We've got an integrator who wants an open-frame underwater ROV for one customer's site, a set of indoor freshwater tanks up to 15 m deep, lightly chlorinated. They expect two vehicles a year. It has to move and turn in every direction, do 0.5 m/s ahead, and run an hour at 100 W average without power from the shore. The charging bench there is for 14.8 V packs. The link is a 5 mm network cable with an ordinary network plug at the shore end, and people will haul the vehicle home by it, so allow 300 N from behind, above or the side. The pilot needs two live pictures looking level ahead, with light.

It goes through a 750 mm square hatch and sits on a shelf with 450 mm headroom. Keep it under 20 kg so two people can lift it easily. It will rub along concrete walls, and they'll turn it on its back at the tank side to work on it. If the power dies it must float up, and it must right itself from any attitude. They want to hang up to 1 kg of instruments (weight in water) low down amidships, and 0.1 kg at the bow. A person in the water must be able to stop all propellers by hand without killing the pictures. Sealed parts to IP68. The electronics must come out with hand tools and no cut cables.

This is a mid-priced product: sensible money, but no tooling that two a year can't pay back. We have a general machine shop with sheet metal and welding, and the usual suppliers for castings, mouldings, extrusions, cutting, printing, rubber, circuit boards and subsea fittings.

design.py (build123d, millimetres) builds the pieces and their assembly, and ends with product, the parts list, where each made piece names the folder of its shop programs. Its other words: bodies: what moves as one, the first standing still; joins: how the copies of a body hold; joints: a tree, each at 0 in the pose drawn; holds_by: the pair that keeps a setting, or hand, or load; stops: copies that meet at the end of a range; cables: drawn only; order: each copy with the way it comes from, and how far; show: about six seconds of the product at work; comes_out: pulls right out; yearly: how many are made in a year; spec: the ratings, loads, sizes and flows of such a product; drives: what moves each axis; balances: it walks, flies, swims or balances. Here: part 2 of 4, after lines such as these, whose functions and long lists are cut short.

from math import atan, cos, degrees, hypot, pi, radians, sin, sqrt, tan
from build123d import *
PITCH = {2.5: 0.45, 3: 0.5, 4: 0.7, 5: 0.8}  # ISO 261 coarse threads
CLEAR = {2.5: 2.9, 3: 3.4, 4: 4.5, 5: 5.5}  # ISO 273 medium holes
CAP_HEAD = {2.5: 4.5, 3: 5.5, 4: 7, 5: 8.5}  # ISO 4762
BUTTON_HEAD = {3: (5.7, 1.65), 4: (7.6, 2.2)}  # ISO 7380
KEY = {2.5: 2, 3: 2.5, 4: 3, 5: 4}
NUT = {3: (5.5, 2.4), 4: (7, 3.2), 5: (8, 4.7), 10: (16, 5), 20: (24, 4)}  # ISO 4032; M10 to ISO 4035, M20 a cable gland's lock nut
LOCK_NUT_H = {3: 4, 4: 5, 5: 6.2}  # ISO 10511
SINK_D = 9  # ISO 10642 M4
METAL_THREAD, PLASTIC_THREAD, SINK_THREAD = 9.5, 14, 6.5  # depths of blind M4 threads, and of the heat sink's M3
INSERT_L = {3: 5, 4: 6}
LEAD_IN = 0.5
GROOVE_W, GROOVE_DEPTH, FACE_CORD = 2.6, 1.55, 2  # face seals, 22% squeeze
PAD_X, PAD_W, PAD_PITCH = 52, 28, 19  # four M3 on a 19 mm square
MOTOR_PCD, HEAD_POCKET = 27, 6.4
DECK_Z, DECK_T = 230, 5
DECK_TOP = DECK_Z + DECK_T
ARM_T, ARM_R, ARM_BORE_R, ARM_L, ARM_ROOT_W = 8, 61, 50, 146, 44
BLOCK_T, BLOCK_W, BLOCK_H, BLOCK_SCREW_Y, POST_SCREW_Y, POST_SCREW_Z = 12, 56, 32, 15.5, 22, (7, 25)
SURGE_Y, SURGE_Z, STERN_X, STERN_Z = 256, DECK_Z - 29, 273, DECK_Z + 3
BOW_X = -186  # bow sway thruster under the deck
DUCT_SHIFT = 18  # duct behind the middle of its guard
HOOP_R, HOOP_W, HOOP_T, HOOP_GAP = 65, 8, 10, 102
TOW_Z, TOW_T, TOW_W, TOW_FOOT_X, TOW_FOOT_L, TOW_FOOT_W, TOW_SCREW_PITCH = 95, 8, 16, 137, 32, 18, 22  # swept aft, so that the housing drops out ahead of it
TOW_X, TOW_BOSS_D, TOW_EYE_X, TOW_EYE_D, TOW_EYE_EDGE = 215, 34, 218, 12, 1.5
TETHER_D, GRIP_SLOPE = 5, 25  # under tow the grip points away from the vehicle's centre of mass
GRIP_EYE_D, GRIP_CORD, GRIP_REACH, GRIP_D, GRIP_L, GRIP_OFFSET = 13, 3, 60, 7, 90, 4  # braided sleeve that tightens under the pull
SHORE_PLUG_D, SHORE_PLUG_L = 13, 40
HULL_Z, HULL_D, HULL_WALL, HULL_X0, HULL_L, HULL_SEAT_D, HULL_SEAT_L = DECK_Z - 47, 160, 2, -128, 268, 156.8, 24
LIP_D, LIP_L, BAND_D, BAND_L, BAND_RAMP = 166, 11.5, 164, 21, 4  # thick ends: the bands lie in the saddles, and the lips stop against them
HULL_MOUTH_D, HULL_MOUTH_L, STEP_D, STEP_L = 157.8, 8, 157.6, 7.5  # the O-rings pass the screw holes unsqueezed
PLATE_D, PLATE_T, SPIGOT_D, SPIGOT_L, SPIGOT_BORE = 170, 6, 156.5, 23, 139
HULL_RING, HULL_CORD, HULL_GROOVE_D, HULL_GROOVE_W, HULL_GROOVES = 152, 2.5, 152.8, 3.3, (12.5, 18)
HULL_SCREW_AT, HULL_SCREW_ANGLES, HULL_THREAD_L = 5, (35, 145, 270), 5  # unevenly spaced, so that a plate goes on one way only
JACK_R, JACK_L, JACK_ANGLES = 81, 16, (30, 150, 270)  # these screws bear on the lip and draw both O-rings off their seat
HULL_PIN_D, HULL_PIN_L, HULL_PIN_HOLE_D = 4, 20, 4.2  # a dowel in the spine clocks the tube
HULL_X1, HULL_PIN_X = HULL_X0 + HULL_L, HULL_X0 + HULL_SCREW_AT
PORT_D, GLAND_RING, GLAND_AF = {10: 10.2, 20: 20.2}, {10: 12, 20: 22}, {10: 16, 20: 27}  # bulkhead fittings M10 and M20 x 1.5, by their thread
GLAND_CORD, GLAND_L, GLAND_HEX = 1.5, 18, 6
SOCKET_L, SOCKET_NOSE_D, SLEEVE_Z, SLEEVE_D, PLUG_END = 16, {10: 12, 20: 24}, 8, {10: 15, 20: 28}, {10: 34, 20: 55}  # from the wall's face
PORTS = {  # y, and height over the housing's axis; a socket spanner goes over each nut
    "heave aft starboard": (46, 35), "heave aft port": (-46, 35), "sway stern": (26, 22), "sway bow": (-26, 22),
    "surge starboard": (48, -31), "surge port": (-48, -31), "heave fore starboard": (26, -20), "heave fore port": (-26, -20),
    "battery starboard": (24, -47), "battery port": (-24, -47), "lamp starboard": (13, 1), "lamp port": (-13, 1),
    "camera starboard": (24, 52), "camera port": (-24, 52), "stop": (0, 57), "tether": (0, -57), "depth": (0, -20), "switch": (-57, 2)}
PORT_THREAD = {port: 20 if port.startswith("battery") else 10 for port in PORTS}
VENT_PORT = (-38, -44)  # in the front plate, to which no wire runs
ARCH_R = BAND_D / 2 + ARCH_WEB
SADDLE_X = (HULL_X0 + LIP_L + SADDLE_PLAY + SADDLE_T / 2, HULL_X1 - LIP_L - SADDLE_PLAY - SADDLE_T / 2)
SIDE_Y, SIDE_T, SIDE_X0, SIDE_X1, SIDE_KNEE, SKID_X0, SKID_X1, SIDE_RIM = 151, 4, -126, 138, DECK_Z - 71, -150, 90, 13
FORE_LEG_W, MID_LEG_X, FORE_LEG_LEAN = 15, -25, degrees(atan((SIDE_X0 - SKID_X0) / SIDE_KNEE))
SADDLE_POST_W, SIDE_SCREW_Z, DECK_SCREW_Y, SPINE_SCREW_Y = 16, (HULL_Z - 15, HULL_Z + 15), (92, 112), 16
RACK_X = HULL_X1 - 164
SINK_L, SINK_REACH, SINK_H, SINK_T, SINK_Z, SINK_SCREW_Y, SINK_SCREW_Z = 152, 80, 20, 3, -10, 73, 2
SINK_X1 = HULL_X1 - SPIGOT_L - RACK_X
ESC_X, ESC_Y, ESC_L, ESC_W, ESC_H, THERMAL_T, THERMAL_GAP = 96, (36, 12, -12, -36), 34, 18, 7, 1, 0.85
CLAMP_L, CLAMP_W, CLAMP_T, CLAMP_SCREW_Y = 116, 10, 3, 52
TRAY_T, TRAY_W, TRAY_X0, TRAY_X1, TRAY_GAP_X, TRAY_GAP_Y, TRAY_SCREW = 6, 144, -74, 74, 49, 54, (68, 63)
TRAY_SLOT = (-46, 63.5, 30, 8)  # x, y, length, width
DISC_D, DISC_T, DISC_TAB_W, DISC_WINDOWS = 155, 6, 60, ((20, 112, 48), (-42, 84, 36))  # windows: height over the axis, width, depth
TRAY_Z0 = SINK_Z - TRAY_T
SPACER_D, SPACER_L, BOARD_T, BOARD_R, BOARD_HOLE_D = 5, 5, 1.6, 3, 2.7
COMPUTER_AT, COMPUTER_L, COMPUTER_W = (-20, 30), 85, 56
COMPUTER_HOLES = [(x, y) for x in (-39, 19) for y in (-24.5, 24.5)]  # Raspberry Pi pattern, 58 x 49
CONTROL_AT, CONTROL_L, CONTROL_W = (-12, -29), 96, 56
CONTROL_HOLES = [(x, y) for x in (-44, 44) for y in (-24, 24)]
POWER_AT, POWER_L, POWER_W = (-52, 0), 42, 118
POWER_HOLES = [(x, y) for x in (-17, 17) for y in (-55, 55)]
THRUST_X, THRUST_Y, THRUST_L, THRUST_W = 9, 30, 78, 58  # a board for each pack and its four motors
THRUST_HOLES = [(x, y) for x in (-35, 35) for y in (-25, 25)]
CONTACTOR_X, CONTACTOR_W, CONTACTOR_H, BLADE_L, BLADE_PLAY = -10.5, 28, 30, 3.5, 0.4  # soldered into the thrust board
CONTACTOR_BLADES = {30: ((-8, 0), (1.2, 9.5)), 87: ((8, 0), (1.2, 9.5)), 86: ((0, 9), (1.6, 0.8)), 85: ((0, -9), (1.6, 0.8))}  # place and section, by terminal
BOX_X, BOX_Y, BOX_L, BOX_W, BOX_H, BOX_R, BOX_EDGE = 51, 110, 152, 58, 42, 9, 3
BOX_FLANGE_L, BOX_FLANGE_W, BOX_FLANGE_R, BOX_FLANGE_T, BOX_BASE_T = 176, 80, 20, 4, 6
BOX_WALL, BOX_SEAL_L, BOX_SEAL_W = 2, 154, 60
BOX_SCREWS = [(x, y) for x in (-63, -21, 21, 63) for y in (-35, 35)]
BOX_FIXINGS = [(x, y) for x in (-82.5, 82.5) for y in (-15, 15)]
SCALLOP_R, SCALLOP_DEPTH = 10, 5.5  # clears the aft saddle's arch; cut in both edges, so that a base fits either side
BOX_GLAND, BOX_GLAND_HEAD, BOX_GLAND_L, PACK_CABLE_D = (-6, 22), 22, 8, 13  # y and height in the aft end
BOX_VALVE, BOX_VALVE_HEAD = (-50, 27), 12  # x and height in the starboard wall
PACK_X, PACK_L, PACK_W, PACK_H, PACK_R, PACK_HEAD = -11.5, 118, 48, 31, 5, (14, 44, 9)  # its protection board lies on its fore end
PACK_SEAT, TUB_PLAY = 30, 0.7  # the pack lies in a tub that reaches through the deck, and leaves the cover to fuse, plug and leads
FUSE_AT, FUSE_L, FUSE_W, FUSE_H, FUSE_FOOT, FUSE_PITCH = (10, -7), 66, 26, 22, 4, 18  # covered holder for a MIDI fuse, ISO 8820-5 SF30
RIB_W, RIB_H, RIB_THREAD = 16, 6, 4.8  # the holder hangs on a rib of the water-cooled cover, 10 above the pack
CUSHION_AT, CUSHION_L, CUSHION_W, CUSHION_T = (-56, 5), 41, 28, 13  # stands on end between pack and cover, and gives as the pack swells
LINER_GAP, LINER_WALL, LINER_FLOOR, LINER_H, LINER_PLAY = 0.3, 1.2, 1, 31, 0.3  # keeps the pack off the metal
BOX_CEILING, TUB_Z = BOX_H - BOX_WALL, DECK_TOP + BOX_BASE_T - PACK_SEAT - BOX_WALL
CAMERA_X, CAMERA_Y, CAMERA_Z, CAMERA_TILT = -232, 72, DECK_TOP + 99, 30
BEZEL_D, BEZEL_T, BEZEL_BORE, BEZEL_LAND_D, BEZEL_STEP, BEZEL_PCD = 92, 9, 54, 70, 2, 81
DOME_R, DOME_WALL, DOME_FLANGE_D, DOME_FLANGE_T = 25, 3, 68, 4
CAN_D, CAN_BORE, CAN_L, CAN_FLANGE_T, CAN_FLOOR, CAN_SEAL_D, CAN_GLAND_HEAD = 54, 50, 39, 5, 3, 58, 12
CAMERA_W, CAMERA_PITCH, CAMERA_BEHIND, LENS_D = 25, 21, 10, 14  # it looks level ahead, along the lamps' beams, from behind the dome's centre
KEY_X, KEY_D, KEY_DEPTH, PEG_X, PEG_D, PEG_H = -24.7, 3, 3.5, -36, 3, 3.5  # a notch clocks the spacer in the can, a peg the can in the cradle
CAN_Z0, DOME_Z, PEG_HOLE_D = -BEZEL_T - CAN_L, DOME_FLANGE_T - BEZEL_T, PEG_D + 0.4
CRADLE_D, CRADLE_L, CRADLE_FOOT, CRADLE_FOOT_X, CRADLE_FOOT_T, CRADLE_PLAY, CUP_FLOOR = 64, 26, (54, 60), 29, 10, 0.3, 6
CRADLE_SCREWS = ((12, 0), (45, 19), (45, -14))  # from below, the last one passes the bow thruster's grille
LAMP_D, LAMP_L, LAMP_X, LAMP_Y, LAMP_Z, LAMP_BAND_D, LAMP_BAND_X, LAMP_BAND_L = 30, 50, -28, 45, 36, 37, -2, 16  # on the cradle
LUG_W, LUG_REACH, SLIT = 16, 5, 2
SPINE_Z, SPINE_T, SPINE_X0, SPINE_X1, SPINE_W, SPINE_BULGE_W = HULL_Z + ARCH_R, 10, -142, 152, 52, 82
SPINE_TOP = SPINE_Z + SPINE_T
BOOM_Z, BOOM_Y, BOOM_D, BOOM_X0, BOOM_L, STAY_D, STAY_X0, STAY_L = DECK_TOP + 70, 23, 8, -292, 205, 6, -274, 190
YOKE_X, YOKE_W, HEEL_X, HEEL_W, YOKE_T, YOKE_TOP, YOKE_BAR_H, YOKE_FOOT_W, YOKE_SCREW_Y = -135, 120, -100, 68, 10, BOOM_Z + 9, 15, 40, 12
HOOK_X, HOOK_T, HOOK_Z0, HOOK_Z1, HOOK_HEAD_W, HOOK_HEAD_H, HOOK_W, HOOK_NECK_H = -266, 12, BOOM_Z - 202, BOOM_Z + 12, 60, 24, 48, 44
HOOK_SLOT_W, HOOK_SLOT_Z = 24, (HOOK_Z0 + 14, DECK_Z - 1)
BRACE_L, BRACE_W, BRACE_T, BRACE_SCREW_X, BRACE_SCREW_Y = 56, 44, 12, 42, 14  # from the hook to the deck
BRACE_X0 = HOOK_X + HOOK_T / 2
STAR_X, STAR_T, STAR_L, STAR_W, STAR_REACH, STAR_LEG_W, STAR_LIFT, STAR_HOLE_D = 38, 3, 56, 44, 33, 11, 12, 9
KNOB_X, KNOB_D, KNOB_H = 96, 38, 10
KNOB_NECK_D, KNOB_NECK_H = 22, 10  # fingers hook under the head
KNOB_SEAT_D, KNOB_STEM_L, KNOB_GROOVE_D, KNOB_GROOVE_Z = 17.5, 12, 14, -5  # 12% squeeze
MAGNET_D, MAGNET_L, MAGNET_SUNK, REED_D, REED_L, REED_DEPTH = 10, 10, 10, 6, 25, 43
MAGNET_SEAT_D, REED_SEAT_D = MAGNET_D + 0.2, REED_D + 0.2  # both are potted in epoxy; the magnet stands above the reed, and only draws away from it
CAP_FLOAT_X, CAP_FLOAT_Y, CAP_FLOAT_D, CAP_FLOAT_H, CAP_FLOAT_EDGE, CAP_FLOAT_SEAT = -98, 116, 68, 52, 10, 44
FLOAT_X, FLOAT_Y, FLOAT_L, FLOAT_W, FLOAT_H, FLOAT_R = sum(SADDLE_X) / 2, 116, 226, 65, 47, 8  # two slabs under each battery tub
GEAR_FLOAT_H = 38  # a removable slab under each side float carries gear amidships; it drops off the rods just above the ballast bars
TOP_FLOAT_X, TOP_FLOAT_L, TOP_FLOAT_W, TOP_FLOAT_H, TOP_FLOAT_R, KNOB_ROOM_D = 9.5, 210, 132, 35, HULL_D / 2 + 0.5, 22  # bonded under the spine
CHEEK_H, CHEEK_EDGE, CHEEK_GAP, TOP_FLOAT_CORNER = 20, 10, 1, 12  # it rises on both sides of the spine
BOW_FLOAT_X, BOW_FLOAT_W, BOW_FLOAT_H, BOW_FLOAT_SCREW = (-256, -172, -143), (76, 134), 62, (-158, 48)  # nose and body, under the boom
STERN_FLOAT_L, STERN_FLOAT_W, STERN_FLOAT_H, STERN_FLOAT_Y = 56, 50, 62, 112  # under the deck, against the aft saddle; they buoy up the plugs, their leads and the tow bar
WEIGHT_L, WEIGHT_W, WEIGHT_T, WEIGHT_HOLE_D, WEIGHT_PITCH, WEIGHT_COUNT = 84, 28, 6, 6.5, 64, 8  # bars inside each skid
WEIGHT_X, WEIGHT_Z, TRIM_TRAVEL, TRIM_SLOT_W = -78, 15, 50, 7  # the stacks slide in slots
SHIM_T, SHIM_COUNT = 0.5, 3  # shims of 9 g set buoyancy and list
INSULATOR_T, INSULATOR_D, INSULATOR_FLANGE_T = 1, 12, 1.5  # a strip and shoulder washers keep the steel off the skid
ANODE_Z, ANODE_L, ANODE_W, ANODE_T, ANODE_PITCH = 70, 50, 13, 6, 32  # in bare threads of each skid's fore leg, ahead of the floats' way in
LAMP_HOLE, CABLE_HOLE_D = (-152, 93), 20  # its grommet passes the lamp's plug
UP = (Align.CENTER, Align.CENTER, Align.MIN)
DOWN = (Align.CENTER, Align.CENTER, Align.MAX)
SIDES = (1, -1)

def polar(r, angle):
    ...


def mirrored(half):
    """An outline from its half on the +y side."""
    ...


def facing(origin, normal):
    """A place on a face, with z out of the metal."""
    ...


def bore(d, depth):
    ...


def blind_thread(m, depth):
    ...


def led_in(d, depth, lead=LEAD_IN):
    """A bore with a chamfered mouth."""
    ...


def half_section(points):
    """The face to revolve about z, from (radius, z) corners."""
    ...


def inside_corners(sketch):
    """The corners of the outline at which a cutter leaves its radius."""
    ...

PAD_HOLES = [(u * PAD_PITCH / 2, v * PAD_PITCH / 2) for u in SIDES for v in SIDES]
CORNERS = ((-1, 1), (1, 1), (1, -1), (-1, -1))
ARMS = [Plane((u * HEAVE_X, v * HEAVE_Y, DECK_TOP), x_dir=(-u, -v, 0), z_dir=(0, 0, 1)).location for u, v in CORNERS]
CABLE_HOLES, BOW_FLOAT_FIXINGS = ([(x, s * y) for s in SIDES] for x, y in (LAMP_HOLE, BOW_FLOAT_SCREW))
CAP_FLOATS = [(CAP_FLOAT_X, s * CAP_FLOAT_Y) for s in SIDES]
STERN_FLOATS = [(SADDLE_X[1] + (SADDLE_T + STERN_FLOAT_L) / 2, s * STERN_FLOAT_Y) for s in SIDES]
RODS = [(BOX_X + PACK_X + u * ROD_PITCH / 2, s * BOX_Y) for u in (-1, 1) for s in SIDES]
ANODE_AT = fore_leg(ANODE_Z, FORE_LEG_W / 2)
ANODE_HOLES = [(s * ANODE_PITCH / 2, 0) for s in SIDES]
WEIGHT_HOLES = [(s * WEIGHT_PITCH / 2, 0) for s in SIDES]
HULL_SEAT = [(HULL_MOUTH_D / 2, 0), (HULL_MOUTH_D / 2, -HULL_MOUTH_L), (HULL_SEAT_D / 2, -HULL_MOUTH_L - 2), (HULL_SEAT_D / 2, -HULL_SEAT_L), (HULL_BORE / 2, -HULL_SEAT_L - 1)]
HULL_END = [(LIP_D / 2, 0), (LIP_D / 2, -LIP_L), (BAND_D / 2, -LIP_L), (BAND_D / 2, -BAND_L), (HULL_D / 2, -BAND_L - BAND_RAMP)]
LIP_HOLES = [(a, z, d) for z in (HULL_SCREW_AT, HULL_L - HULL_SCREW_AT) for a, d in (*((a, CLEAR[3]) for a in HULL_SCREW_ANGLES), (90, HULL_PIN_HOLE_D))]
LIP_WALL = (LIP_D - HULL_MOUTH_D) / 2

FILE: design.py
def make_housing_tube():
    outside, inside = ([*((r, HULL_L + z) for r, z in end), *((r, -z) for r, z in reversed(end))] for end in (HULL_END, HULL_SEAT))
    with BuildPart() as tube:
        revolve(half_section([*reversed(outside), *inside]), Axis.Z)
        for angle, z, d in LIP_HOLES:
            with Locations(facing((*polar(LIP_D / 2, angle), z), (*polar(1, angle), 0))):
                bore(d, LIP_WALL + 1)
    return tube.part


SPIGOT_OUTSIDE = [(SPIGOT_D / 2 - 0.6, SPIGOT_L), (SPIGOT_D / 2, SPIGOT_L - 1.5), (SPIGOT_D / 2, STEP_L + 1), (STEP_D / 2, STEP_L), (STEP_D / 2, 0), (PLATE_D / 2, 0)]
SPIGOT_INSIDE = [(SPIGOT_BORE / 2, SPIGOT_L), (SPIGOT_BORE / 2, 0)]
PLATE_RIM = [(PLATE_D / 2 - 1, -PLATE_T), (PLATE_D / 2, 1 - PLATE_T)]


def end_plate(ports, sink_screws):
    """The spigot stands on z = 0; y is up."""
    with BuildPart() as plate:
        revolve(half_section([(0, -PLATE_T), *PLATE_RIM, *reversed(SPIGOT_OUTSIDE), *SPIGOT_INSIDE, (0, 0)]), Axis.Z)
        for z in HULL_GROOVES:
            z0, z1 = z - HULL_GROOVE_W / 2, z + HULL_GROOVE_W / 2
            revolve(half_section([(HULL_GROOVE_D / 2, z0), (HULL_D / 2, z0), (HULL_D / 2, z1), (HULL_GROOVE_D / 2, z1)]), Axis.Z, mode=Mode.SUBTRACT)
        for at, m in ports:
            with Locations(at):
                bore(PORT_D[m], PLATE_T)
        with Locations(*(polar(JACK_R, a) for a in JACK_ANGLES)):
            bore(3, PLATE_T)
        with Locations(*(facing((*polar(STEP_D / 2, a), HULL_SCREW_AT), (*polar(1, a), 0)) for a in HULL_SCREW_ANGLES)):
            bore(3, HULL_THREAD_L)
            bore(3 - PITCH[3], HULL_THREAD_L + 1.5)
        for x, y in sink_screws:
            with Locations((x, y, SPIGOT_L)):
                blind_thread(3, SINK_THREAD)
    return plate.part


FRONT_HOLES = [(VENT_PORT, 10)]
REAR_HOLES = [((-y, z), PORT_THREAD[port]) for port, (y, z) in PORTS.items()]  # the plate's x points to port


def make_front_plate():
    return end_plate(FRONT_HOLES, [])


def make_rear_plate():
    return end_plate(REAR_HOLES, [(s * SINK_SCREW_Y, SINK_SCREW_Z) for s in SIDES])


TRAY_SCREWS = [(TRAY_SCREW[0], s * TRAY_SCREW[1]) for s in SIDES]
CLAMP_SCREWS = [(ESC_X, y) for y in (CLAMP_SCREW_Y, 0, -CLAMP_SCREW_Y)]
BOARD_FIXINGS = ((COMPUTER_AT, COMPUTER_HOLES), (CONTROL_AT, CONTROL_HOLES), (POWER_AT, POWER_HOLES), *(((THRUST_X, s * THRUST_Y), THRUST_HOLES) for s in SIDES))
BOARD_SCREWS = [(at[0] + x, at[1] + y) for at, holes in BOARD_FIXINGS for x, y in holes]


def make_heat_sink():
    x0, z1 = SINK_X1 - SINK_REACH, SINK_Z + SINK_T
    with BuildPart() as sink:
        with BuildSketch(Plane.XZ):
            Polygon((x0, SINK_Z), (SINK_X1, SINK_Z), (SINK_X1, SINK_Z + SINK_H), (SINK_X1 - SINK_T, SINK_Z + SINK_H), (SINK_X1 - SINK_T, z1), (x0, z1), align=None)
        extrude(amount=SINK_L / 2, both=True)
        with Locations(*((x, y, z1) for x, y in (*TRAY_SCREWS, *CLAMP_SCREWS)), *(facing((SINK_X1, s * SINK_SCREW_Y, SINK_SCREW_Z), (1, 0, 0)) for s in SIDES)):
            bore(CLEAR[3], SINK_T)
    return sink.part


def make_clamp_bar():
    with BuildPart() as bar:
        with BuildSketch():
            RectangleRounded(CLAMP_W, CLAMP_L, 2)
            with Locations(*((0, y) for _, y in CLAMP_SCREWS)):
                Circle(CLEAR[3] / 2, mode=Mode.SUBTRACT)
        extrude(amount=CLAMP_T)
    return bar.part


def make_thermal_pad():
    with BuildPart() as pad:
        with BuildSketch():
            RectangleRounded(ESC_L, 2 * ESC_Y[0] + ESC_W + 2, 2)
            Circle(2.5, mode=Mode.SUBTRACT)
        extrude(amount=THERMAL_T)
    return pad.part


def make_tray():
    half = [(TRAY_X0 - DISC_T, DISC_TAB_W / 2), (TRAY_X0, DISC_TAB_W / 2), (TRAY_X0, TRAY_W / 2), (TRAY_X1, TRAY_W / 2),
            (TRAY_X1, TRAY_GAP_Y), (TRAY_GAP_X, TRAY_GAP_Y)]
    with BuildPart() as tray:
        with BuildSketch() as plan:
            Polygon(*mirrored(half), align=None)
            fillet([v for v in plan.vertices() if v.X > 0], 3)
            with Locations(*((TRAY_SLOT[0], s * TRAY_SLOT[1]) for s in SIDES)):
                SlotOverall(*TRAY_SLOT[2:], mode=Mode.SUBTRACT)
            with Locations(*BOARD_SCREWS):
                Circle(1.25, mode=Mode.SUBTRACT)
            with Locations(*TRAY_SCREWS):
                Circle(1.5, mode=Mode.SUBTRACT)
        extrude(amount=TRAY_T)
    return tray.part


def make_tray_disc():
    with BuildPart() as disc:
        with BuildSketch():
            Circle(DISC_D / 2)
            with Locations((0, TRAY_Z0 + TRAY_T / 2)):
                Rectangle(DISC_TAB_W + 0.2, TRAY_T + 0.2, mode=Mode.SUBTRACT)
            for z, width, depth in DISC_WINDOWS:
                with Locations((0, z)):
                    RectangleRounded(width, depth, 14, mode=Mode.SUBTRACT)
        extrude(amount=DISC_T)
    return disc.part


def bare_board(length, width, holes):
    with BuildPart() as board:
        with BuildSketch():
            RectangleRounded(length, width, BOARD_R)
            with Locations(*holes):
                Circle(BOARD_HOLE_D / 2, mode=Mode.SUBTRACT)
        extrude(amount=BOARD_T)
    return board.part


def make_power_board():
    return bare_board(POWER_L, POWER_W, POWER_HOLES)


def blades(play):
    with BuildSketch() as section:
        for at, size in CONTACTOR_BLADES.values():
            with Locations(at):
                SlotOverall(max(size) + play, min(size) + play, rotation=90 * (size[1] > size[0]))
    return section.sketch


def make_thrust_board():
    with BuildPart() as board:
        add(bare_board(THRUST_L, THRUST_W, THRUST_HOLES))
        extrude(Pos(CONTACTOR_X, 0) * blades(BLADE_PLAY), BOARD_T, mode=Mode.SUBTRACT)
    return board.part


def make_contactor():
    with BuildPart() as relay:
        add(block(CONTACTOR_W, CONTACTOR_W, CONTACTOR_H, 2))
        extrude(blades(0), -BLADE_L)
    return relay.part


def make_control_board():
    return bare_board(CONTROL_L, CONTROL_W, CONTROL_HOLES)


COMPUTER_SOCKETS = ((18, 16, 13.5), (-1, 14.5, 16), (-19, 14.5, 16))  # network and two USB stacks: y, width, height


def make_computer():
    with BuildPart() as computer:
        add(bare_board(COMPUTER_L, COMPUTER_W, COMPUTER_HOLES))
        for y, width, height in COMPUTER_SOCKETS:
            with Locations((COMPUTER_L / 2 - 7, y, BOARD_T)):
                Box(18, width, height, align=UP)
        with Locations((-13, 2, BOARD_T)):
            Box(16, 16, 2.5, align=UP)
            with GridLocations(3.6, 0, 5, 1):
                Box(1.2, 16, 9, align=UP)
        with Locations((-10, 24.5, BOARD_T)):
            Box(50, 5, 8.5, align=UP)
    return computer.part


def block(length, width, height, r):
    with BuildPart() as unit:
        with BuildSketch():
            RectangleRounded(length, width, r)
        extrude(amount=height)
    return unit.part


def bulkhead_fitting(m, nose_d, nose_l, length=GLAND_L):
    """A bolt with an O-ring groove under its hexagon; z = 0 is the wall's outer face."""
    with BuildPart() as fitting:
        with BuildSketch():
            RegularPolygon(GLAND_AF[m] / 2, 6, major_radius=False)
        extrude(amount=GLAND_HEX)
        Cylinder(nose_d / 2, nose_l, align=UP)
        Cylinder(m / 2, length, align=DOWN)
        r0, r1 = GLAND_RING[m] / 2 - 0.25, GLAND_RING[m] / 2 + GLAND_CORD + 0.2
        revolve(half_section([(r0, 0), (r1, 0), (r1, 1.15), (r0, 1.15)]), Axis.Z, mode=Mode.SUBTRACT)
    return fitting.part


def keyed(d):
    """The section of a plug's insert at the socket's mouth, with the flat that clocks it."""
    with BuildSketch(Plane.XY.offset(SOCKET_L)) as section:
        Circle(d / 2)
        with Locations((0, d / 2 - 1)):
            Rectangle(d, 2, align=(Align.CENTER, Align.MIN), mode=Mode.SUBTRACT)
    return section.sketch


def socket(m):
    with BuildPart() as shell:
        add(bulkhead_fitting(m, SOCKET_NOSE_D[m], SOCKET_L))
        extrude(keyed(SOCKET_NOSE_D[m] - 3.8), SLEEVE_Z - SOCKET_L - 0.5, mode=Mode.SUBTRACT)
    return shell.part


def plug(m):
    """As it sits on its socket."""
    r, nose, end = SLEEVE_D[m] / 2, SOCKET_NOSE_D[m] / 2, PLUG_END[m]
    with BuildPart() as body:
        revolve(half_section([(0, SOCKET_L), (nose, SOCKET_L), (nose, SLEEVE_Z), (r, SLEEVE_Z), (r, end - 12), (r - 1.5, end - 11), (r - 3.5, end), (0, end)]), Axis.Z)
        extrude(keyed(SOCKET_NOSE_D[m] - 4), SLEEVE_Z - SOCKET_L)
    return body.part


# ================================================================ battery boxes
def round_pack(offset):
    """Length, width and corner radius of an outline round the battery."""
    return PACK_L + 2 * offset, PACK_W + 2 * offset, PACK_R + offset


POCKET_OFFSET = LINER_GAP + LINER_WALL + LINER_PLAY
TUB_OFFSET = POCKET_OFFSET + BOX_WALL
ROOM_L, ROOM_W, ROOM_R = BOX_L - 2 * BOX_WALL, BOX_W - 2 * BOX_WALL, BOX_R - BOX_WALL
BAYS = [(abs(end - rib), (end + rib) / 2) for end, rib in ((s * ROOM_L / 2, FUSE_AT[0] + s * RIB_W / 2) for s in (-1, 1))]  # length and middle, each side of the rib
GLAND_SEAT = Plane((BOX_L / 2, *BOX_GLAND), x_dir=(0, 1, 0), z_dir=(1, 0, 0))
VALVE_SEAT = Plane((BOX_VALVE[0], BOX_W / 2, BOX_VALVE[1]), x_dir=(1, 0, 0), z_dir=(0, 1, 0))
BOX_PORTS = ((GLAND_SEAT, 20), (VALVE_SEAT, 10))
FUSE_HOLES = [(0, s * FUSE_PITCH / 2) for s in SIDES]
FUSE_FIXINGS, FUSE_Z = [(FUSE_AT[0], FUSE_AT[1] + y) for _, y in FUSE_HOLES], BOX_CEILING - RIB_H
RIB_HOLE = RIB_THREAD + 2 * PITCH[3]


def make_box_cover():
    with BuildPart() as cover:
        with BuildSketch():
            RectangleRounded(BOX_FLANGE_L, BOX_FLANGE_W, BOX_FLANGE_R)
            with Locations(*BOX_SCREWS):
                Circle(CLEAR[3] / 2, mode=Mode.SUBTRACT)
        extrude(amount=BOX_FLANGE_T)
        with BuildSketch():
            RectangleRounded(BOX_L, BOX_W, BOX_R)
        extrude(amount=BOX_H)
        fillet(cover.edges().group_by(Axis.Z)[-1], BOX_EDGE)
        with BuildSketch():
            RectangleRounded(ROOM_L, ROOM_W, ROOM_R)
        extrude(amount=FUSE_Z, mode=Mode.SUBTRACT)
        with BuildSketch():
            for length, x in BAYS:
                with Locations((x, 0)):
                    RectangleRounded(length, ROOM_W, ROOM_R)
        extrude(amount=BOX_CEILING, mode=Mode.SUBTRACT)
        with Locations(*(facing((x, y, FUSE_Z), (0, 0, -1)) for x, y in FUSE_FIXINGS)):
            bore(3, RIB_THREAD)
            bore(3 - PITCH[3], RIB_HOLE)
        for seat, m in BOX_PORTS:
            with Locations(seat.location):
                bore(PORT_D[m], BOX_WALL)
    return cover.part


def make_box_base():
    with BuildPart() as base:
        with BuildSketch():
            RectangleRounded(BOX_FLANGE_L, BOX_FLANGE_W, BOX_FLANGE_R)
            with Locations(*BOX_SCREWS):
                Circle(1.5, mode=Mode.SUBTRACT)
            with Locations(*BOX_FIXINGS):
                Circle(2, mode=Mode.SUBTRACT)
            with Locations(*((SADDLE_X[1] - BOX_X, s * (BOX_FLANGE_W / 2 + SCALLOP_R - SCALLOP_DEPTH)) for s in SIDES)):
                Circle(SCALLOP_R, mode=Mode.SUBTRACT)
        extrude(amount=-BOX_BASE_T)
        with BuildSketch():
            with Locations((PACK_X, 0)):
                RectangleRounded(*round_pack(TUB_OFFSET))
        extrude(amount=-PACK_SEAT - BOX_WALL)
        with BuildSketch():
            RectangleRounded(BOX_SEAL_L + GROOVE_W, BOX_SEAL_W + GROOVE_W, BOX_R + GROOVE_W / 2)
            RectangleRounded(BOX_SEAL_L - GROOVE_W, BOX_SEAL_W - GROOVE_W, BOX_R - GROOVE_W / 2, mode=Mode.SUBTRACT)
        extrude(amount=-GROOVE_DEPTH, mode=Mode.SUBTRACT)
        with BuildSketch():
            with Locations((PACK_X, 0)):
                RectangleRounded(*round_pack(POCKET_OFFSET))
        extrude(amount=-PACK_SEAT, mode=Mode.SUBTRACT)
    return base.part


def make_box_seal():
    with BuildPart() as seal:
        with BuildSketch(mode=Mode.PRIVATE) as plan:
            RectangleRounded(BOX_SEAL_L, BOX_SEAL_W, BOX_R)
        with BuildSketch(Plane((0, BOX_SEAL_W / 2, 0), z_dir=(1, 0, 0))):
            Circle(FACE_CORD / 2)
        sweep(path=plan.wire())
    return seal.part


def make_pack_liner():
    with BuildPart() as liner:
        with BuildSketch():
            RectangleRounded(*round_pack(LINER_GAP + LINER_WALL))
        extrude(amount=LINER_H)
        with BuildSketch(Plane.XY.offset(LINER_FLOOR)):
            RectangleRounded(*round_pack(LINER_GAP))
        extrude(amount=LINER_H, mode=Mode.SUBTRACT)
    return liner.part


def make_battery():
    with BuildPart() as pack:
        add(block(PACK_L, PACK_W, PACK_H, PACK_R))
        with Locations((-PACK_L / 2, 0, PACK_H)):
            Box(*PACK_HEAD, align=(Align.MIN, Align.CENTER, Align.MIN))
    return pack.part


def make_cushion():
    return block(CUSHION_L, CUSHION_W, CUSHION_T, 3)


def make_fuse():
    with BuildPart() as holder:
        add(block(FUSE_L, FUSE_W, FUSE_H, 4))
        with Locations(*((x, y, FUSE_H) for x, y in FUSE_HOLES)):
            bore(HEAD_POCKET, FUSE_H - FUSE_FOOT)
            bore(CLEAR[3], FUSE_H)
    return holder.part


# ================================================================ camera pods
BEZEL_SCREWS = [polar(BEZEL_PCD / 2, a) for a in range(30, 390, 60)]
BEZEL_FRONT = [(BEZEL_LAND_D / 2 - BEZEL_STEP, 0), (BEZEL_LAND_D / 2, -BEZEL_STEP), (BEZEL_D / 2 - 1.5, -BEZEL_STEP), (BEZEL_D / 2, -BEZEL_STEP - 1.5)]
BEZEL_MOUTH = [(BEZEL_BORE / 2 + 2.5, 0), (BEZEL_BORE / 2, -2.5)]
BEZEL_RECESS = [(DOME_FLANGE_D / 2 + 0.3, -BEZEL_T), (DOME_FLANGE_D / 2 + 0.3, DOME_FLANGE_T - BEZEL_T), (BEZEL_BORE / 2, DOME_FLANGE_T - BEZEL_T)]


def make_bezel():
    with BuildPart() as bezel:
        revolve(half_section([*BEZEL_FRONT, (BEZEL_D / 2, -BEZEL_T), *BEZEL_RECESS, *reversed(BEZEL_MOUTH)]), Axis.Z)
        with Locations(*BEZEL_SCREWS):
            bore(CLEAR[3], BEZEL_T)
    return bezel.part


CAN_OUTSIDE = [(CAN_D / 2 - 1, CAN_Z0), (CAN_D / 2, CAN_Z0 + 1), (CAN_D / 2, -BEZEL_T - CAN_FLANGE_T), (BEZEL_D / 2, -BEZEL_T - CAN_FLANGE_T)]
CAN_INSIDE = [(CAN_BORE / 2 + LEAD_IN, -BEZEL_T), (CAN_BORE / 2, -BEZEL_T - LEAD_IN), (CAN_BORE / 2, CAN_Z0 + CAN_FLOOR), (PORT_D[10] / 2, CAN_Z0 + CAN_FLOOR)]


def make_camera_can():
    with BuildPart() as can:
        revolve(half_section([(PORT_D[10] / 2, CAN_Z0), *CAN_OUTSIDE, (BEZEL_D / 2, -BEZEL_T), *CAN_INSIDE]), Axis.Z)
        with BuildSketch(Plane.XY.offset(-BEZEL_T)):
            Circle((CAN_SEAL_D + GROOVE_W) / 2)
            Circle((CAN_SEAL_D - GROOVE_W) / 2, mode=Mode.SUBTRACT)
        extrude(amount=-GROOVE_DEPTH, mode=Mode.SUBTRACT)
        with Locations(*((x, y, -BEZEL_T) for x, y in BEZEL_SCREWS)):
            bore(3, CAN_FLANGE_T)
        with Locations((PEG_X, 0, -BEZEL_T)):
            bore(PEG_HOLE_D, CAN_FLANGE_T)
        with Locations((KEY_X, 0, -BEZEL_T)):
            bore(KEY_D, KEY_DEPTH)
    return can.part


def make_dome():
    centre, inner = DOME_Z, DOME_R - DOME_WALL
    with BuildPart() as dome:
        with BuildSketch(Plane.XZ):
            with BuildLine():
                CenterArc((0, centre), DOME_R, 0, 90)
                Line((0, centre + DOME_R), (0, centre + inner))
                CenterArc((0, centre), inner, 0, 90)
                Polyline((inner, centre), (inner, -BEZEL_T), (DOME_FLANGE_D / 2, -BEZEL_T), (DOME_FLANGE_D / 2, centre), (DOME_R, centre))
            make_face()
        revolve(axis=Axis.Z)
    return dome.part


CAMERA_HOLES = [(u * CAMERA_PITCH / 2, v * CAMERA_PITCH / 2) for u in (-1, 1) for v in SIDES]
CAMERA_SEAT = Pos(0, 0, DOME_Z) * Rot(0, CAMERA_TILT - 90, 0) * Pos(0, 0, -CAMERA_BEHIND)


def make_camera_spacer():
    """A sleeve in the can, with the slanted seat that turns the camera level."""
    outer, inner, floor, top = CAN_BORE / 2 - 0.15, CAN_BORE / 2 - 1.7, CAN_Z0 + CAN_FLOOR, -BEZEL_T - 1
    with BuildPart() as room:
        revolve(half_section([(0, floor), (outer - 0.5, floor), (outer - 0.5, top), (DOME_R - DOME_WALL - 1, top), (DOME_R - DOME_WALL - 1, DOME_Z),
                              (DOME_R - DOME_WALL - 3, 2), (0, 2)]), Axis.Z)
    with BuildPart() as spacer:
        with BuildSketch(Plane(CAMERA_SEAT)):
            with Locations((-CAMERA_W / 2 - 1.5, 0)):
                Rectangle(CAMERA_W - 3, CAMERA_W + 3, align=(Align.MIN, Align.CENTER))
        extrude(amount=-CAN_BORE / 2)
        add(room.part, mode=Mode.INTERSECT)
        with Locations(CAMERA_SEAT):
            Box(2 * CAMERA_W, CAMERA_PITCH - 7, 3, align=DOWN, mode=Mode.SUBTRACT)
            with Locations(*CAMERA_HOLES[:2]):
                bore(1.7, 7)
        revolve(half_section([(inner, floor), (outer - LEAD_IN, floor), (outer, floor + LEAD_IN), (outer, top), (inner, top)]), Axis.Z)
        with Locations((KEY_X, 0, top)):
            Cylinder(KEY_D / 2 - 0.2, KEY_DEPTH - 1.5, align=DOWN)
    return spacer.part


def make_camera():
    with BuildPart() as camera:
        with BuildSketch():
            RectangleRounded(CAMERA_W, CAMERA_W, 1)
            with Locations(*CAMERA_HOLES):
                Circle(1.2, mode=Mode.SUBTRACT)
        extrude(amount=BOARD_T)
        Box(13, 13, 5.5, align=UP)
        Cylinder(LENS_D / 2 - 1, 17.5, align=UP)
        with Locations((0, 0, 17.5)):
            Cylinder(LENS_D / 2, 6, align=UP)
    return camera.part


def make_lamp():
    r = LAMP_D / 2
    with BuildPart() as lamp:
        revolve(half_section([(0, 2), (r - 4, 2), (r - 3, 0), (r - 1, 0), (r, 1), (r, LAMP_L - 3), (r - 3, LAMP_L), (0, LAMP_L)]), Axis.Z)
    return lamp.part


ON_CRADLE = Pos(0, 0, CAMERA_Z - DECK_TOP) * Rot(0, -CAMERA_TILT, 0)
CRADLE_TOP = -BEZEL_T - CAN_FLANGE_T
CRADLE_CLAMPS = [ON_CRADLE * facing((CRADLE_D / 2 + LUG_REACH, LUG_W / 2, CRADLE_TOP - CRADLE_L / 2), (0, 1, 0)),
                 facing((LAMP_BAND_X + LAMP_BAND_L / 2, LAMP_Y + LUG_W / 2, LAMP_Z + LAMP_BAND_D / 2 + LUG_REACH), (0, 1, 0))]


def make_starboard_cradle():
    """A half cup grows out of the neck and carries the pod's slit ring; the lamp stops on a shoe behind its own ring."""
    top, can_depth = Plane(ON_CRADLE).offset(CRADLE_TOP), CRADLE_TOP - CAN_Z0 + CRADLE_PLAY
    lamp, lamp_depth = Plane((LAMP_BAND_X, LAMP_Y, LAMP_Z), x_dir=(0, 0, 1), z_dir=(-1, 0, 0)), LAMP_X + LAMP_L - LAMP_BAND_X
    with BuildPart() as cradle:
        with BuildSketch():
            with Locations((CRADLE_FOOT_X, 0)):
                RectangleRounded(*CRADLE_FOOT, 12)
        extrude(amount=CRADLE_FOOT_T)
        with BuildSketch(Plane.XZ) as side:
            Polygon((2, 1), (36, 1), (36, CRADLE_FOOT_T), (24, 30), (22, 54), (2, 42), align=None)
            fillet([v for v in side.vertices() if 20 < v.Y < 40], 25)
        extrude(amount=18, both=True)
        with Locations((LAMP_BAND_X + LAMP_BAND_L / 2 + 2, (LAMP_Y + 10) / 2, LAMP_Z - 4)):
            Box(LAMP_BAND_L - 4, LAMP_Y - 10, 14)
        for plane, outer, length, depth, open_from in ((top, CRADLE_D, CRADLE_L, can_depth + CUP_FLOOR, 0), (lamp, LAMP_BAND_D, LAMP_BAND_L, lamp_depth + 3, -8)):
            with BuildSketch(plane):
                Circle(outer / 2)
                Rectangle(outer / 2 + 2 * LUG_REACH, LUG_W, align=(Align.MIN, Align.CENTER))
                Rectangle(outer, SLIT, align=(Align.MIN, Align.CENTER), mode=Mode.SUBTRACT)
            extrude(amount=-length)
            with BuildSketch(plane):
                Circle(outer / 2)
                with Locations((open_from, 0)):
                    Rectangle(outer, 2 * outer, align=(Align.MIN, Align.CENTER), mode=Mode.SUBTRACT)
            extrude(amount=-depth)
        with Locations(top.location * Pos(PEG_X, 0, 0)):
            Box(PEG_D + 8, PEG_D + 6, 6, align=DOWN)
            Cylinder(PEG_D / 2, PEG_H, align=UP)
        with Locations(top.location):
            led_in(CAN_D + CRADLE_PLAY, can_depth, 1)
            bore(24, can_depth + CAN_GLAND_HEAD + 4)  # room for the penetrator
        with Locations(lamp.location):
            led_in(LAMP_D + CRADLE_PLAY, lamp_depth, 1)
        with Locations(*CRADLE_CLAMPS):
            bore(CLEAR[3], LUG_W)
        with Locations(*(facing((x, y, 0), (0, 0, -1)) for x, y in CRADLE_SCREWS)):
            bore(5, INSERT_L[4] + 2)
    return cradle.part


def make_port_cradle():
    with BuildPart() as cradle:
        add(make_starboard_cradle())
        mirror(about=Plane.XZ, mode=Mode.REPLACE)
    return cradle.part


# ================================================================ spine, boom and stop knob
SPINE_FIXINGS = [(x, s * SPINE_SCREW_Y) for x in SADDLE_X for s in SIDES]
YOKE_FIXINGS = [(x, s * YOKE_SCREW_Y) for x in (YOKE_X, HEEL_X) for s in SIDES]
STAR_FEET = [(u * STAR_REACH, v * STAR_REACH) for u, v in CORNERS]
HOOK_SCREWS = [(s * BRACE_SCREW_Y, DECK_TOP + BRACE_T / 2 - BOOM_Z) for s in SIDES]
BOOM_RODS = ((BOOM_Y, STAY_D), (0, BOOM_D), (-BOOM_Y, STAY_D))
ROD_PLAY = 0.2


BULGE_X0, BULGE_X1, BULGE_RAMP = STAR_X - STAR_REACH - 8, STAR_X + STAR_REACH + 8, 20
HULL_PIN_SEAT_D = HULL_PIN_D - 0.05


def make_spine():
    half = [(SPINE_X0, SPINE_W / 2), (BULGE_X0 - BULGE_RAMP, SPINE_W / 2), (BULGE_X0, SPINE_BULGE_W / 2), (BULGE_X1, SPINE_BULGE_W / 2),
            (BULGE_X1 + BULGE_RAMP, SPINE_W / 2), (SPINE_X1, SPINE_W / 2)]
    with BuildPart() as spine:
        with BuildSketch() as plan:
            Polygon(*mirrored(half), align=None)
            fillet(plan.vertices(), 6)
            with Locations(*SPINE_FIXINGS, *YOKE_FIXINGS):
                Circle(CLEAR[4] / 2, mode=Mode.SUBTRACT)
            with Locations(*((STAR_X + x, y) for x, y in STAR_FEET)):
                Circle(2, mode=Mode.SUBTRACT)
            with Locations((KNOB_X, 0)):
                Circle(KNOB_SEAT_D / 2, mode=Mode.SUBTRACT)
            with Locations((HULL_PIN_X, 0)):
                Circle(HULL_PIN_SEAT_D / 2, mode=Mode.SUBTRACT)
        extrude(amount=SPINE_T)
        with Locations(facing((SPINE_X1, 0, SPINE_T / 2), (1, 0, 0))):
            bore(REED_SEAT_D, REED_DEPTH)
    return spine.part


def rod_holes(top, thickness, clamped, mouth):
    """Holes for the three rods, at y = 0 in a plate that stands on z = 0; the rods go in at z = mouth."""
    for x, d in BOOM_RODS:
        with Locations(facing((x, 0, mouth), (0, 0, 1 if mouth else -1))):
            led_in(d + ROD_PLAY, thickness)
        if clamped:
            with Locations(facing((x, top, thickness / 2), (0, 1, 0))):
                bore(4, top)


def boom_bracket(width, clamped):
    top, foot = YOKE_TOP - BOOM_Z, SPINE_TOP - BOOM_Z
    half = [(YOKE_FOOT_W / 2, foot), (YOKE_FOOT_W / 2, top - YOKE_BAR_H), (width / 2, top - YOKE_BAR_H), (width / 2, top)]
    with BuildPart() as bracket:
        with BuildSketch() as face:
            Polygon(*half, *((-x, y) for x, y in reversed(half)), align=None)
            fillet([v for v in face.vertices() if v.Y > foot + 1], 5)
        extrude(amount=YOKE_T)
        rod_holes(top, YOKE_T, clamped, 0)
        with Locations(*(facing((s * YOKE_SCREW_Y, foot, YOKE_T / 2), (0, -1, 0)) for s in SIDES)):
            blind_thread(4, METAL_THREAD)
    return bracket.part


def make_boom_yoke():
    return boom_bracket(YOKE_W, True)


def make_boom_heel():
    return boom_bracket(HEEL_W, False)


def make_bow_hook():
    top = HOOK_Z1 - BOOM_Z
    half = [(HOOK_W / 2, HOOK_Z0 - BOOM_Z), (HOOK_W / 2, top - HOOK_NECK_H), (HOOK_HEAD_W / 2, top - HOOK_HEAD_H), (HOOK_HEAD_W / 2, top)]
    with BuildPart() as hook:
        with BuildSketch() as face:
            Polygon(*half, *((-x, y) for x, y in reversed(half)), align=None)
            fillet([v for v in face.vertices() if v.Y < top - 1], 20)
            fillet(face.vertices().group_by(Axis.Y)[-1], 2)
            with Locations((0, sum(HOOK_SLOT_Z) / 2 - BOOM_Z)):
                RectangleRounded(HOOK_SLOT_W, HOOK_SLOT_Z[1] - HOOK_SLOT_Z[0], 10, mode=Mode.SUBTRACT)
            with Locations(*HOOK_SCREWS):
                Circle(CLEAR[4] / 2, mode=Mode.SUBTRACT)
        extrude(amount=HOOK_T)
        rod_holes(top, HOOK_T, True, HOOK_T)
    return hook.part


def make_hook_brace():
    with BuildPart() as brace:
        with BuildSketch() as plan:
            Rectangle(BRACE_L, BRACE_W, align=(Align.MIN, Align.CENTER))
            fillet(plan.vertices().group_by(Axis.X)[-1], 5)
            with Locations(*((BRACE_SCREW_X, s * BRACE_SCREW_Y) for s in SIDES)):
                Circle(CLEAR[4] / 2, mode=Mode.SUBTRACT)
        extrude(amount=BRACE_T)
        with Locations(*(facing((0, s * BRACE_SCREW_Y, BRACE_T / 2), (-1, 0, 0)) for s in SIDES)):
            blind_thread(4, PLASTIC_THREAD)
    return brace.part


def rod(d, length, edge=LEAD_IN):
    with BuildPart() as pin:
        Cylinder(d / 2, length, align=UP)
        chamfer(pin.edges().filter_by(GeomType.CIRCLE), edge)
    return pin.part


def make_boom_rod():
    return rod(BOOM_D, BOOM_L)


def make_boom_stay():
    return rod(STAY_D, STAY_L)


def make_guard_plate():
    with BuildPart() as plate:
        with BuildSketch() as plan:
            Rectangle(STAR_L, STAR_W)
            for angle in (45, -45):
                SlotCenterToCenter(2 * hypot(STAR_REACH, STAR_REACH), STAR_LEG_W, rotation=angle)
            fillet(inside_corners(plan.sketch_local), 4)
            with GridLocations(17, 18, 3, 2):
                Circle(STAR_HOLE_D / 2, mode=Mode.SUBTRACT)
            with Locations(*STAR_FEET):
                Circle(CLEAR[4] / 2, mode=Mode.SUBTRACT)
        extrude(amount=STAR_T)
    return plate.part


KNOB_STEM_R, KNOB_EDGE = KNOB_SEAT_D / 2 - 0.1, 3

KNOB_STEM = [(KNOB_STEM_R - 1, -KNOB_STEM_L), (KNOB_STEM_R, 1 - KNOB_STEM_L), (KNOB_STEM_R, 0), (KNOB_NECK_D / 2, 0), (KNOB_NECK_D / 2, KNOB_NECK_H),
             (KNOB_D / 2, KNOB_NECK_H)]
KNOB_TOP = KNOB_NECK_H + KNOB_H


def make_stop_knob():
    z0, z1 = KNOB_GROOVE_Z - GROOVE_W / 2, KNOB_GROOVE_Z + GROOVE_W / 2
    with BuildPart() as knob:
        revolve(half_section([(0, -KNOB_STEM_L), *KNOB_STEM, (KNOB_D / 2, KNOB_TOP), (0, KNOB_TOP)]), Axis.Z)
        fillet(knob.edges().group_by(Axis.Z)[-1], KNOB_EDGE)
        revolve(half_section([(KNOB_GROOVE_D / 2, z0), (KNOB_SEAT_D, z0), (KNOB_SEAT_D, z1), (KNOB_GROOVE_D / 2, z1)]), Axis.Z, mode=Mode.SUBTRACT)
        with Locations(facing((0, 0, -KNOB_STEM_L), (0, 0, -1))):
            bore(MAGNET_SEAT_D, MAGNET_L + MAGNET_SUNK)
    return knob.part


# ================================================================ floats and trim
FLOAT_ROD_D, CAP_FLOAT_HOLE_D, CAP_FLOAT_RECESS_D = 6, 5, 14
FLOAT_HOLES = [(x - FLOAT_X, y - FLOAT_Y) for x, y in RODS if y > 0]


def side_slab(height):
    """Turned over, it serves the port side."""
    with BuildPart() as slab:
        with BuildSketch():
            RectangleRounded(FLOAT_L, FLOAT_W, FLOAT_R)
            with Locations(*FLOAT_HOLES):
                Circle(FLOAT_ROD_D / 2, mode=Mode.SUBTRACT)
        extrude(amount=height / 2, both=True)
    return slab.part


def make_side_float():
    return side_slab(FLOAT_H)


def make_gear_float():
    return side_slab(GEAR_FLOAT_H)


def spine_room():
    """The gap between the top float's cheeks: the spine lies in it, and fingers reach the knob."""
    end, step = TOP_FLOAT_L / 2 + 20, BULGE_X0 - TOP_FLOAT_X - CHEEK_GAP
    narrow, wide = SPINE_W / 2 + CHEEK_GAP, SPINE_BULGE_W / 2 + CHEEK_GAP
    with BuildSketch() as room:
        Polygon(*mirrored([(-end, narrow), (step - BULGE_RAMP, narrow), (step, wide), (end, wide)]), align=None)
        fillet(room.vertices(), 12)
    return room.sketch


def make_top_float():
    """The spine's underside lies on z = 0."""
    with BuildPart() as slab:
        with BuildSketch(Plane.XY.offset(-TOP_FLOAT_H)):
            RectangleRounded(TOP_FLOAT_L, TOP_FLOAT_W, TOP_FLOAT_CORNER)
        extrude(amount=TOP_FLOAT_H + CHEEK_H)
        fillet(slab.edges().group_by(Axis.Z)[-1], CHEEK_EDGE)
        extrude(spine_room(), CHEEK_H, mode=Mode.SUBTRACT)
        with Locations((KNOB_X - TOP_FLOAT_X, 0)):
            bore(KNOB_ROOM_D, TOP_FLOAT_H)
        with Locations((0, 0, -ARCH_R)):
            Cylinder(TOP_FLOAT_R, TOP_FLOAT_L + 2, rotation=(0, 90, 0), mode=Mode.SUBTRACT)
    return slab.part


# Length, width, corner radius, depth and place of the pockets over the hook's brace and the bow thruster's screws
BOW_POCKETS = ((BRACE_L + 20, BRACE_W + 6, 6, BRACE_T + 3, (BRACE_X0 + BRACE_L / 2 - 8, 0)), (PAD_W, PAD_W, 6, 4, (BOW_X, DUCT_SHIFT)))


def make_bow_float():
    (nose, waist, back), (narrow, wide) = BOW_FLOAT_X, BOW_FLOAT_W
    with BuildPart() as slab:
        with BuildSketch() as plan:
            Polygon(*mirrored([(nose, narrow / 2), (waist, narrow / 2), (waist, wide / 2), (back, wide / 2)]), align=None)
            fillet(plan.vertices(), 12)
        extrude(amount=BOW_FLOAT_H)
        for length, width, r, depth, at in BOW_POCKETS:
            with BuildSketch():
                with Locations(at):
                    RectangleRounded(length, width, r)
            extrude(amount=depth, mode=Mode.SUBTRACT)
        with Locations(*((x, y, BOW_FLOAT_H) for x, y in BOW_FLOAT_FIXINGS)):
            bore(CAP_FLOAT_RECESS_D, BOW_FLOAT_H - CAP_FLOAT_SEAT)
            bore(CAP_FLOAT_HOLE_D, BOW_FLOAT_H)
    return slab.part


def make_stern_float():
    with BuildPart() as slab:
        add(block(STERN_FLOAT_L, STERN_FLOAT_W, STERN_FLOAT_H, FLOAT_R))
        with Locations((0, 0, STERN_FLOAT_H)):
            bore(CAP_FLOAT_RECESS_D, STERN_FLOAT_H - CAP_FLOAT_SEAT)
            bore(CAP_FLOAT_HOLE_D, STERN_FLOAT_H)
    return slab.part


def make_cap_float():
    with BuildPart() as cap:
        Cylinder(CAP_FLOAT_D / 2, CAP_FLOAT_H, align=UP)
        fillet(cap.edges().group_by(Axis.Z)[-1], CAP_FLOAT_EDGE)
        with Locations((0, 0, CAP_FLOAT_H)):
            bore(CAP_FLOAT_RECESS_D, CAP_FLOAT_H - CAP_FLOAT_SEAT)
            bore(CAP_FLOAT_HOLE_D, CAP_FLOAT_H)
    return cap.part


def sleeve(d, hole, length):
    with BuildPart() as ring:
        with BuildSketch():
            Circle(d / 2)
            Circle(hole / 2, mode=Mode.SUBTRACT)
        extrude(amount=length)
    return ring.part


def trim_strip(thickness):
    with BuildPart() as bar:
        with BuildSketch():
            RectangleRounded(WEIGHT_L, WEIGHT_W, 5)
            with Locations(*WEIGHT_HOLES):
                Circle(WEIGHT_HOLE_D / 2, mode=Mode.SUBTRACT)
        extrude(amount=thickness)
    return bar.part


def make_trim_weight():
    return trim_strip(WEIGHT_T)


def make_trim_shim():
    return trim_strip(SHIM_T)


def make_insulating_strip():
    return trim_strip(INSULATOR_T)


def make_shoulder_washer():
    with BuildPart() as washer:
        Cylinder(INSULATOR_D / 2, INSULATOR_FLANGE_T, align=UP)
        Cylinder(TRIM_SLOT_W / 2 - 0.15, SIDE_T - 0.5, align=DOWN)
        with Locations((0, 0, INSULATOR_FLANGE_T)):
            bore(5.2, INSULATOR_FLANGE_T + SIDE_T)
    return washer.part


def make_anode():
    with BuildPart() as zinc:
        with BuildSketch():
            SlotOverall(ANODE_L, ANODE_W)
            with Locations(*ANODE_HOLES):
                Circle(CLEAR[4] / 2, mode=Mode.SUBTRACT)
        extrude(amount=ANODE_T)
    return zinc.part


# ================================================================ standard parts
def hexagon_socket(key, z, depth):
    with BuildSketch(Plane.XY.offset(z)) as hexagon:
        RegularPolygon(key / 2, 6, major_radius=False)
    extrude(hexagon.sketch, -depth, mode=Mode.SUBTRACT)


def cap_screw(m, length):
    r = CAP_HEAD[m] / 2
    with BuildPart() as screw:
        revolve(half_section([(0, -length), (m / 2, -length), (m / 2, 0), (r, 0), (r, m), (0, m)]), Axis.Z)
        hexagon_socket(KEY[m], m, m * 0.55)
    return screw.part


def button_screw(m, length):
    d, h = BUTTON_HEAD[m]
    with BuildPart() as screw:
        revolve(half_section([(0, -length), (m / 2, -length), (m / 2, 0), (d / 2, 0), (d / 2, h * 0.15), (d * 0.4, h * 0.6), (d * 0.22, h), (0, h)]), Axis.Z)
        hexagon_socket(KEY[m] - 0.5, h, h * 0.6)
    return screw.part


def hexagon_bolt(m, length):
    with BuildPart() as bolt:
        with BuildSketch():
            RegularPolygon(NUT[m][0] / 2, 6, major_radius=False)
        extrude(amount=0.7 * m)
        Cylinder(m / 2, length, align=DOWN)
    return bolt.part


def sunk_screw(length):
    with BuildPart() as screw:
        revolve(half_section([(0, -length), (2, -length), (2, 2 - SINK_D / 2), (SINK_D / 2, 0), (0, 0)]), Axis.Z)
        hexagon_socket(2.5, 0, 1.5)
    return screw.part


def set_screw(m, length):
    with BuildPart() as screw:
        Cylinder(m / 2, length, align=DOWN)
        hexagon_socket(m / 2, 0, length * 0.4)
    return screw.part


def tapping_screw():
    with BuildPart() as screw:
        revolve(half_section([(0, -6.5), (0.2, -6.5), (1.1, -4.7), (1.1, 0), (2.1, 0), (2.1, 1), (1.4, 1.8), (0, 1.8)]), Axis.Z)
    return screw.part


def nut(m):
    with BuildPart() as hexagon:
        with BuildSketch():
            RegularPolygon(NUT[m][0] / 2, 6, major_radius=False)
            Circle(m / 2, mode=Mode.SUBTRACT)
        extrude(amount=NUT[m][1])
    return hexagon.part


def lock_nut(m):
    with BuildPart() as hexagon:
        add(nut(m))
        add(sleeve(NUT[m][0] - 0.6, m, LOCK_NUT_H[m]))
    return hexagon.part


def insert(m):
    with BuildPart() as brass:
        Cylinder((m + 1) / 2, INSERT_L[m], align=DOWN)
        bore(m, INSERT_L[m])
    return brass.part


def o_ring(inside, cord):
    with BuildPart() as ring:
        Torus((inside + cord) / 2, cord / 2)
    return ring.part


def grommet():
    waist = CABLE_HOLE_D / 2
    inner, bead, lip = waist - 2, waist + 0.6, waist + 2
    with BuildPart() as rubber:
        revolve(half_section([(inner, -2), (waist - 0.5, -2), (bead, 0), (waist, 0), (waist, DECK_T), (lip, DECK_T), (lip, DECK_T + 1.5), (inner, DECK_T + 1.5)]), Axis.Z)
    return rubber.part


def threaded_rod(m, length):
    with BuildPart() as stud:
        Cylinder(m / 2, length, align=DOWN)
    return stud.part


# ================================================================ where each copy stands
def frame(origin, x_dir, z_dir):
    return Plane(origin, x_dir=x_dir, z_dir=z_dir).location


def on(frames, places):
    return [outer * inner for outer in frames for inner in places]


def at_height(points, z, down=False):
    return [Pos(x, y, z) * Rot(180 * down, 0, 0) for x, y in points]


def pad_screws(grip):
    return [facing((PAD_X + grip, y, z), (1, 0, 0)) for y, z in PAD_HOLES]


AXES = ["heave fore starboard", "heave aft starboard", "heave aft port", "heave fore port", "surge starboard", "surge port", "sway stern", "sway bow"]
GUARDS = [*(frame((0, s * SURGE_Y, SURGE_Z), (0, -s, 0), (1, 0, 0)) for s in SIDES), frame((STERN_X, 0, STERN_Z), (-1, 0, 0), (0, -1, 0))]
THRUSTERS = [*on(ARMS, [Pos(0, 0, ARM_T + BLOCK_H / 2)]), *on(GUARDS, [Pos(0, 0, DUCT_SHIFT)]), frame((BOW_X, DUCT_SHIFT, DECK_Z - PAD_X), (0, 0, 1), (0, 1, 0))]
BLOCKS = on(ARMS, [frame((PAD_X, 0, ARM_T), (0, 1, 0), (1, 0, 0))])
HOOPS = [Pos(0, 0, HOOP_GAP / 2), Pos(0, 0, -HOOP_GAP / 2 - HOOP_T)]
FLIP = Rot(180, 0, 0)


def across(x, z):
    """A plate that stands across the vehicle, with its y up."""
    return frame((x, 0, z), (0, 1, 0), (1, 0, 0))


RACK = Pos(RACK_X, 0, HULL_Z)
PLATES = [across(HULL_X0, HULL_Z), frame((HULL_X1, 0, HULL_Z), (0, -1, 0), (-1, 0, 0))]
SADDLES = [across(x, HULL_Z) for x in SADDLE_X]
BOXES = [Pos(BOX_X, s * BOX_Y, DECK_TOP + BOX_BASE_T) for s in SIDES]
CRADLES = [Pos(CAMERA_X, s * CAMERA_Y, DECK_TOP) for s in SIDES]
PODS = on(CRADLES, [ON_CRADLE])
ESC_FACES = [RACK * Pos(ESC_X, 0, SINK_Z + SINK_T), RACK * Pos(ESC_X, 0, SINK_Z) * Rot(0, 180, 0)]
BOARDS = [*(RACK * Pos(*at, SINK_Z + SPACER_L) for at, _ in BOARD_FIXINGS[:2]), *(RACK * Pos(*at, TRAY_Z0 - SPACER_L) * FLIP for at, _ in BOARD_FIXINGS[2:])]
BOARD_FEET = [place for board, (_, holes) in zip(BOARDS, BOARD_FIXINGS) for place in on([board], at_height(holes, 0))]
BRACKETS = [across(x - YOKE_T / 2, BOOM_Z) for x in (YOKE_X, HEEL_X)]
HOOK = across(HOOK_X - HOOK_T / 2, BOOM_Z)
KNOB = Pos(KNOB_X, 0, SPINE_TOP)
CLAMPS = [CRADLES[0] * place for place in CRADLE_CLAMPS]
CLAMPS += [facing((c.position.X, -c.position.Y, c.position.Z), (0, -1, 0)) for c in CLAMPS]
FLOAT_Z0 = TUB_Z - 2 * FLOAT_H - GEAR_FLOAT_H
SKIDS = [frame((WEIGHT_X, s * SIDE_Y, WEIGHT_Z), (1, 0, 0), (0, -s, 0)) for s in SIDES]
STACK_T = INSULATOR_T + WEIGHT_COUNT * WEIGHT_T
ANODES = [frame((ANODE_AT[0], s * SIDE_Y, ANODE_Z), (tan(radians(FORE_LEG_LEAN)), 0, 1), (0, -s, 0)) for s in SIDES]
FUSES = on(BOXES, [Pos(*FUSE_AT, FUSE_Z) * FLIP])
RACK_SCREWS = on([RACK], at_height(TRAY_SCREWS, SINK_Z + SINK_T))
FLOAT_SEATS = [*at_height([*CAP_FLOATS, *BOW_FLOAT_FIXINGS], DECK_TOP), *at_height(STERN_FLOATS, DECK_Z, True)]
GRIP_X = TOW_EYE_X + TOW_EYE_D / 2 + sqrt(GRIP_EYE_D ** 2 - (TOW_T - 2 * TOW_EYE_EDGE) ** 2) / 2  # its eye bears in the chamfered hole
GRIP = Pos(GRIP_X, 0, TOW_Z) * Rot(0, GRIP_SLOPE - 90, 0)
TETHER_END = facing((-70, -475, SHORE_PLUG_D / 2), (0, -1, 0))


def rear_ports(*ports):
    return [frame((HULL_X1 + PLATE_T, y, HULL_Z + z), (0, 1, 0), (1, 0, 0)) for y, z in (PORTS[port] for port in ports)]


def pair(port):
    return f"{port} starboard", f"{port} port"


def front_port(at):
    return [PLATES[0] * Pos(*at, -PLATE_T) * FLIP]


CONNECTORS = {"Thruster": (10, rear_ports(*AXES)), "Battery": (20, rear_ports(*pair("battery"))), "Lamp": (10, rear_ports(*pair("lamp"))),
              "Camera": (10, rear_ports(*pair("camera"))), "Stop": (10, rear_ports("stop")), "Tether": (10, rear_ports("tether"))}
FITTINGS = {  # thread, the wall that it passes, places
    **{f"{kind} socket": (m, PLATE_T, places) for kind, (m, places) in CONNECTORS.items()}, "Depth sensor": (10, PLATE_T, rear_ports("depth")),
    "Main switch": (10, PLATE_T, rear_ports("switch")), "Vent plug": (10, PLATE_T, front_port(VENT_PORT)),
    "Battery penetrator": (20, BOX_WALL, on(BOXES, [GLAND_SEAT.location])), "Relief valve": (10, BOX_WALL, on(BOXES, [VALVE_SEAT.location])),
    "Camera penetrator": (10, CAN_FLOOR, on(PODS, [Pos(0, 0, CAN_Z0) * FLIP]))}
SEATS = {size: {f"{name}-{n}": (place, wall) for name, (thread, wall, places) in FITTINGS.items() if thread == m for n, place in enumerate(places, 1)}
         for size, m in (("Fitting", 10), ("Large", 20))}

PLACES = {
    "Duct": THRUSTERS, "Nose cone": THRUSTERS, "Right propeller": THRUSTERS[::2], "Left propeller": THRUSTERS[1::2],
    "Bearing tube": THRUSTERS, "Rotor base": THRUSTERS, "Motor stator": THRUSTERS, "Motor rotor": THRUSTERS,
    "Shaft": THRUSTERS,
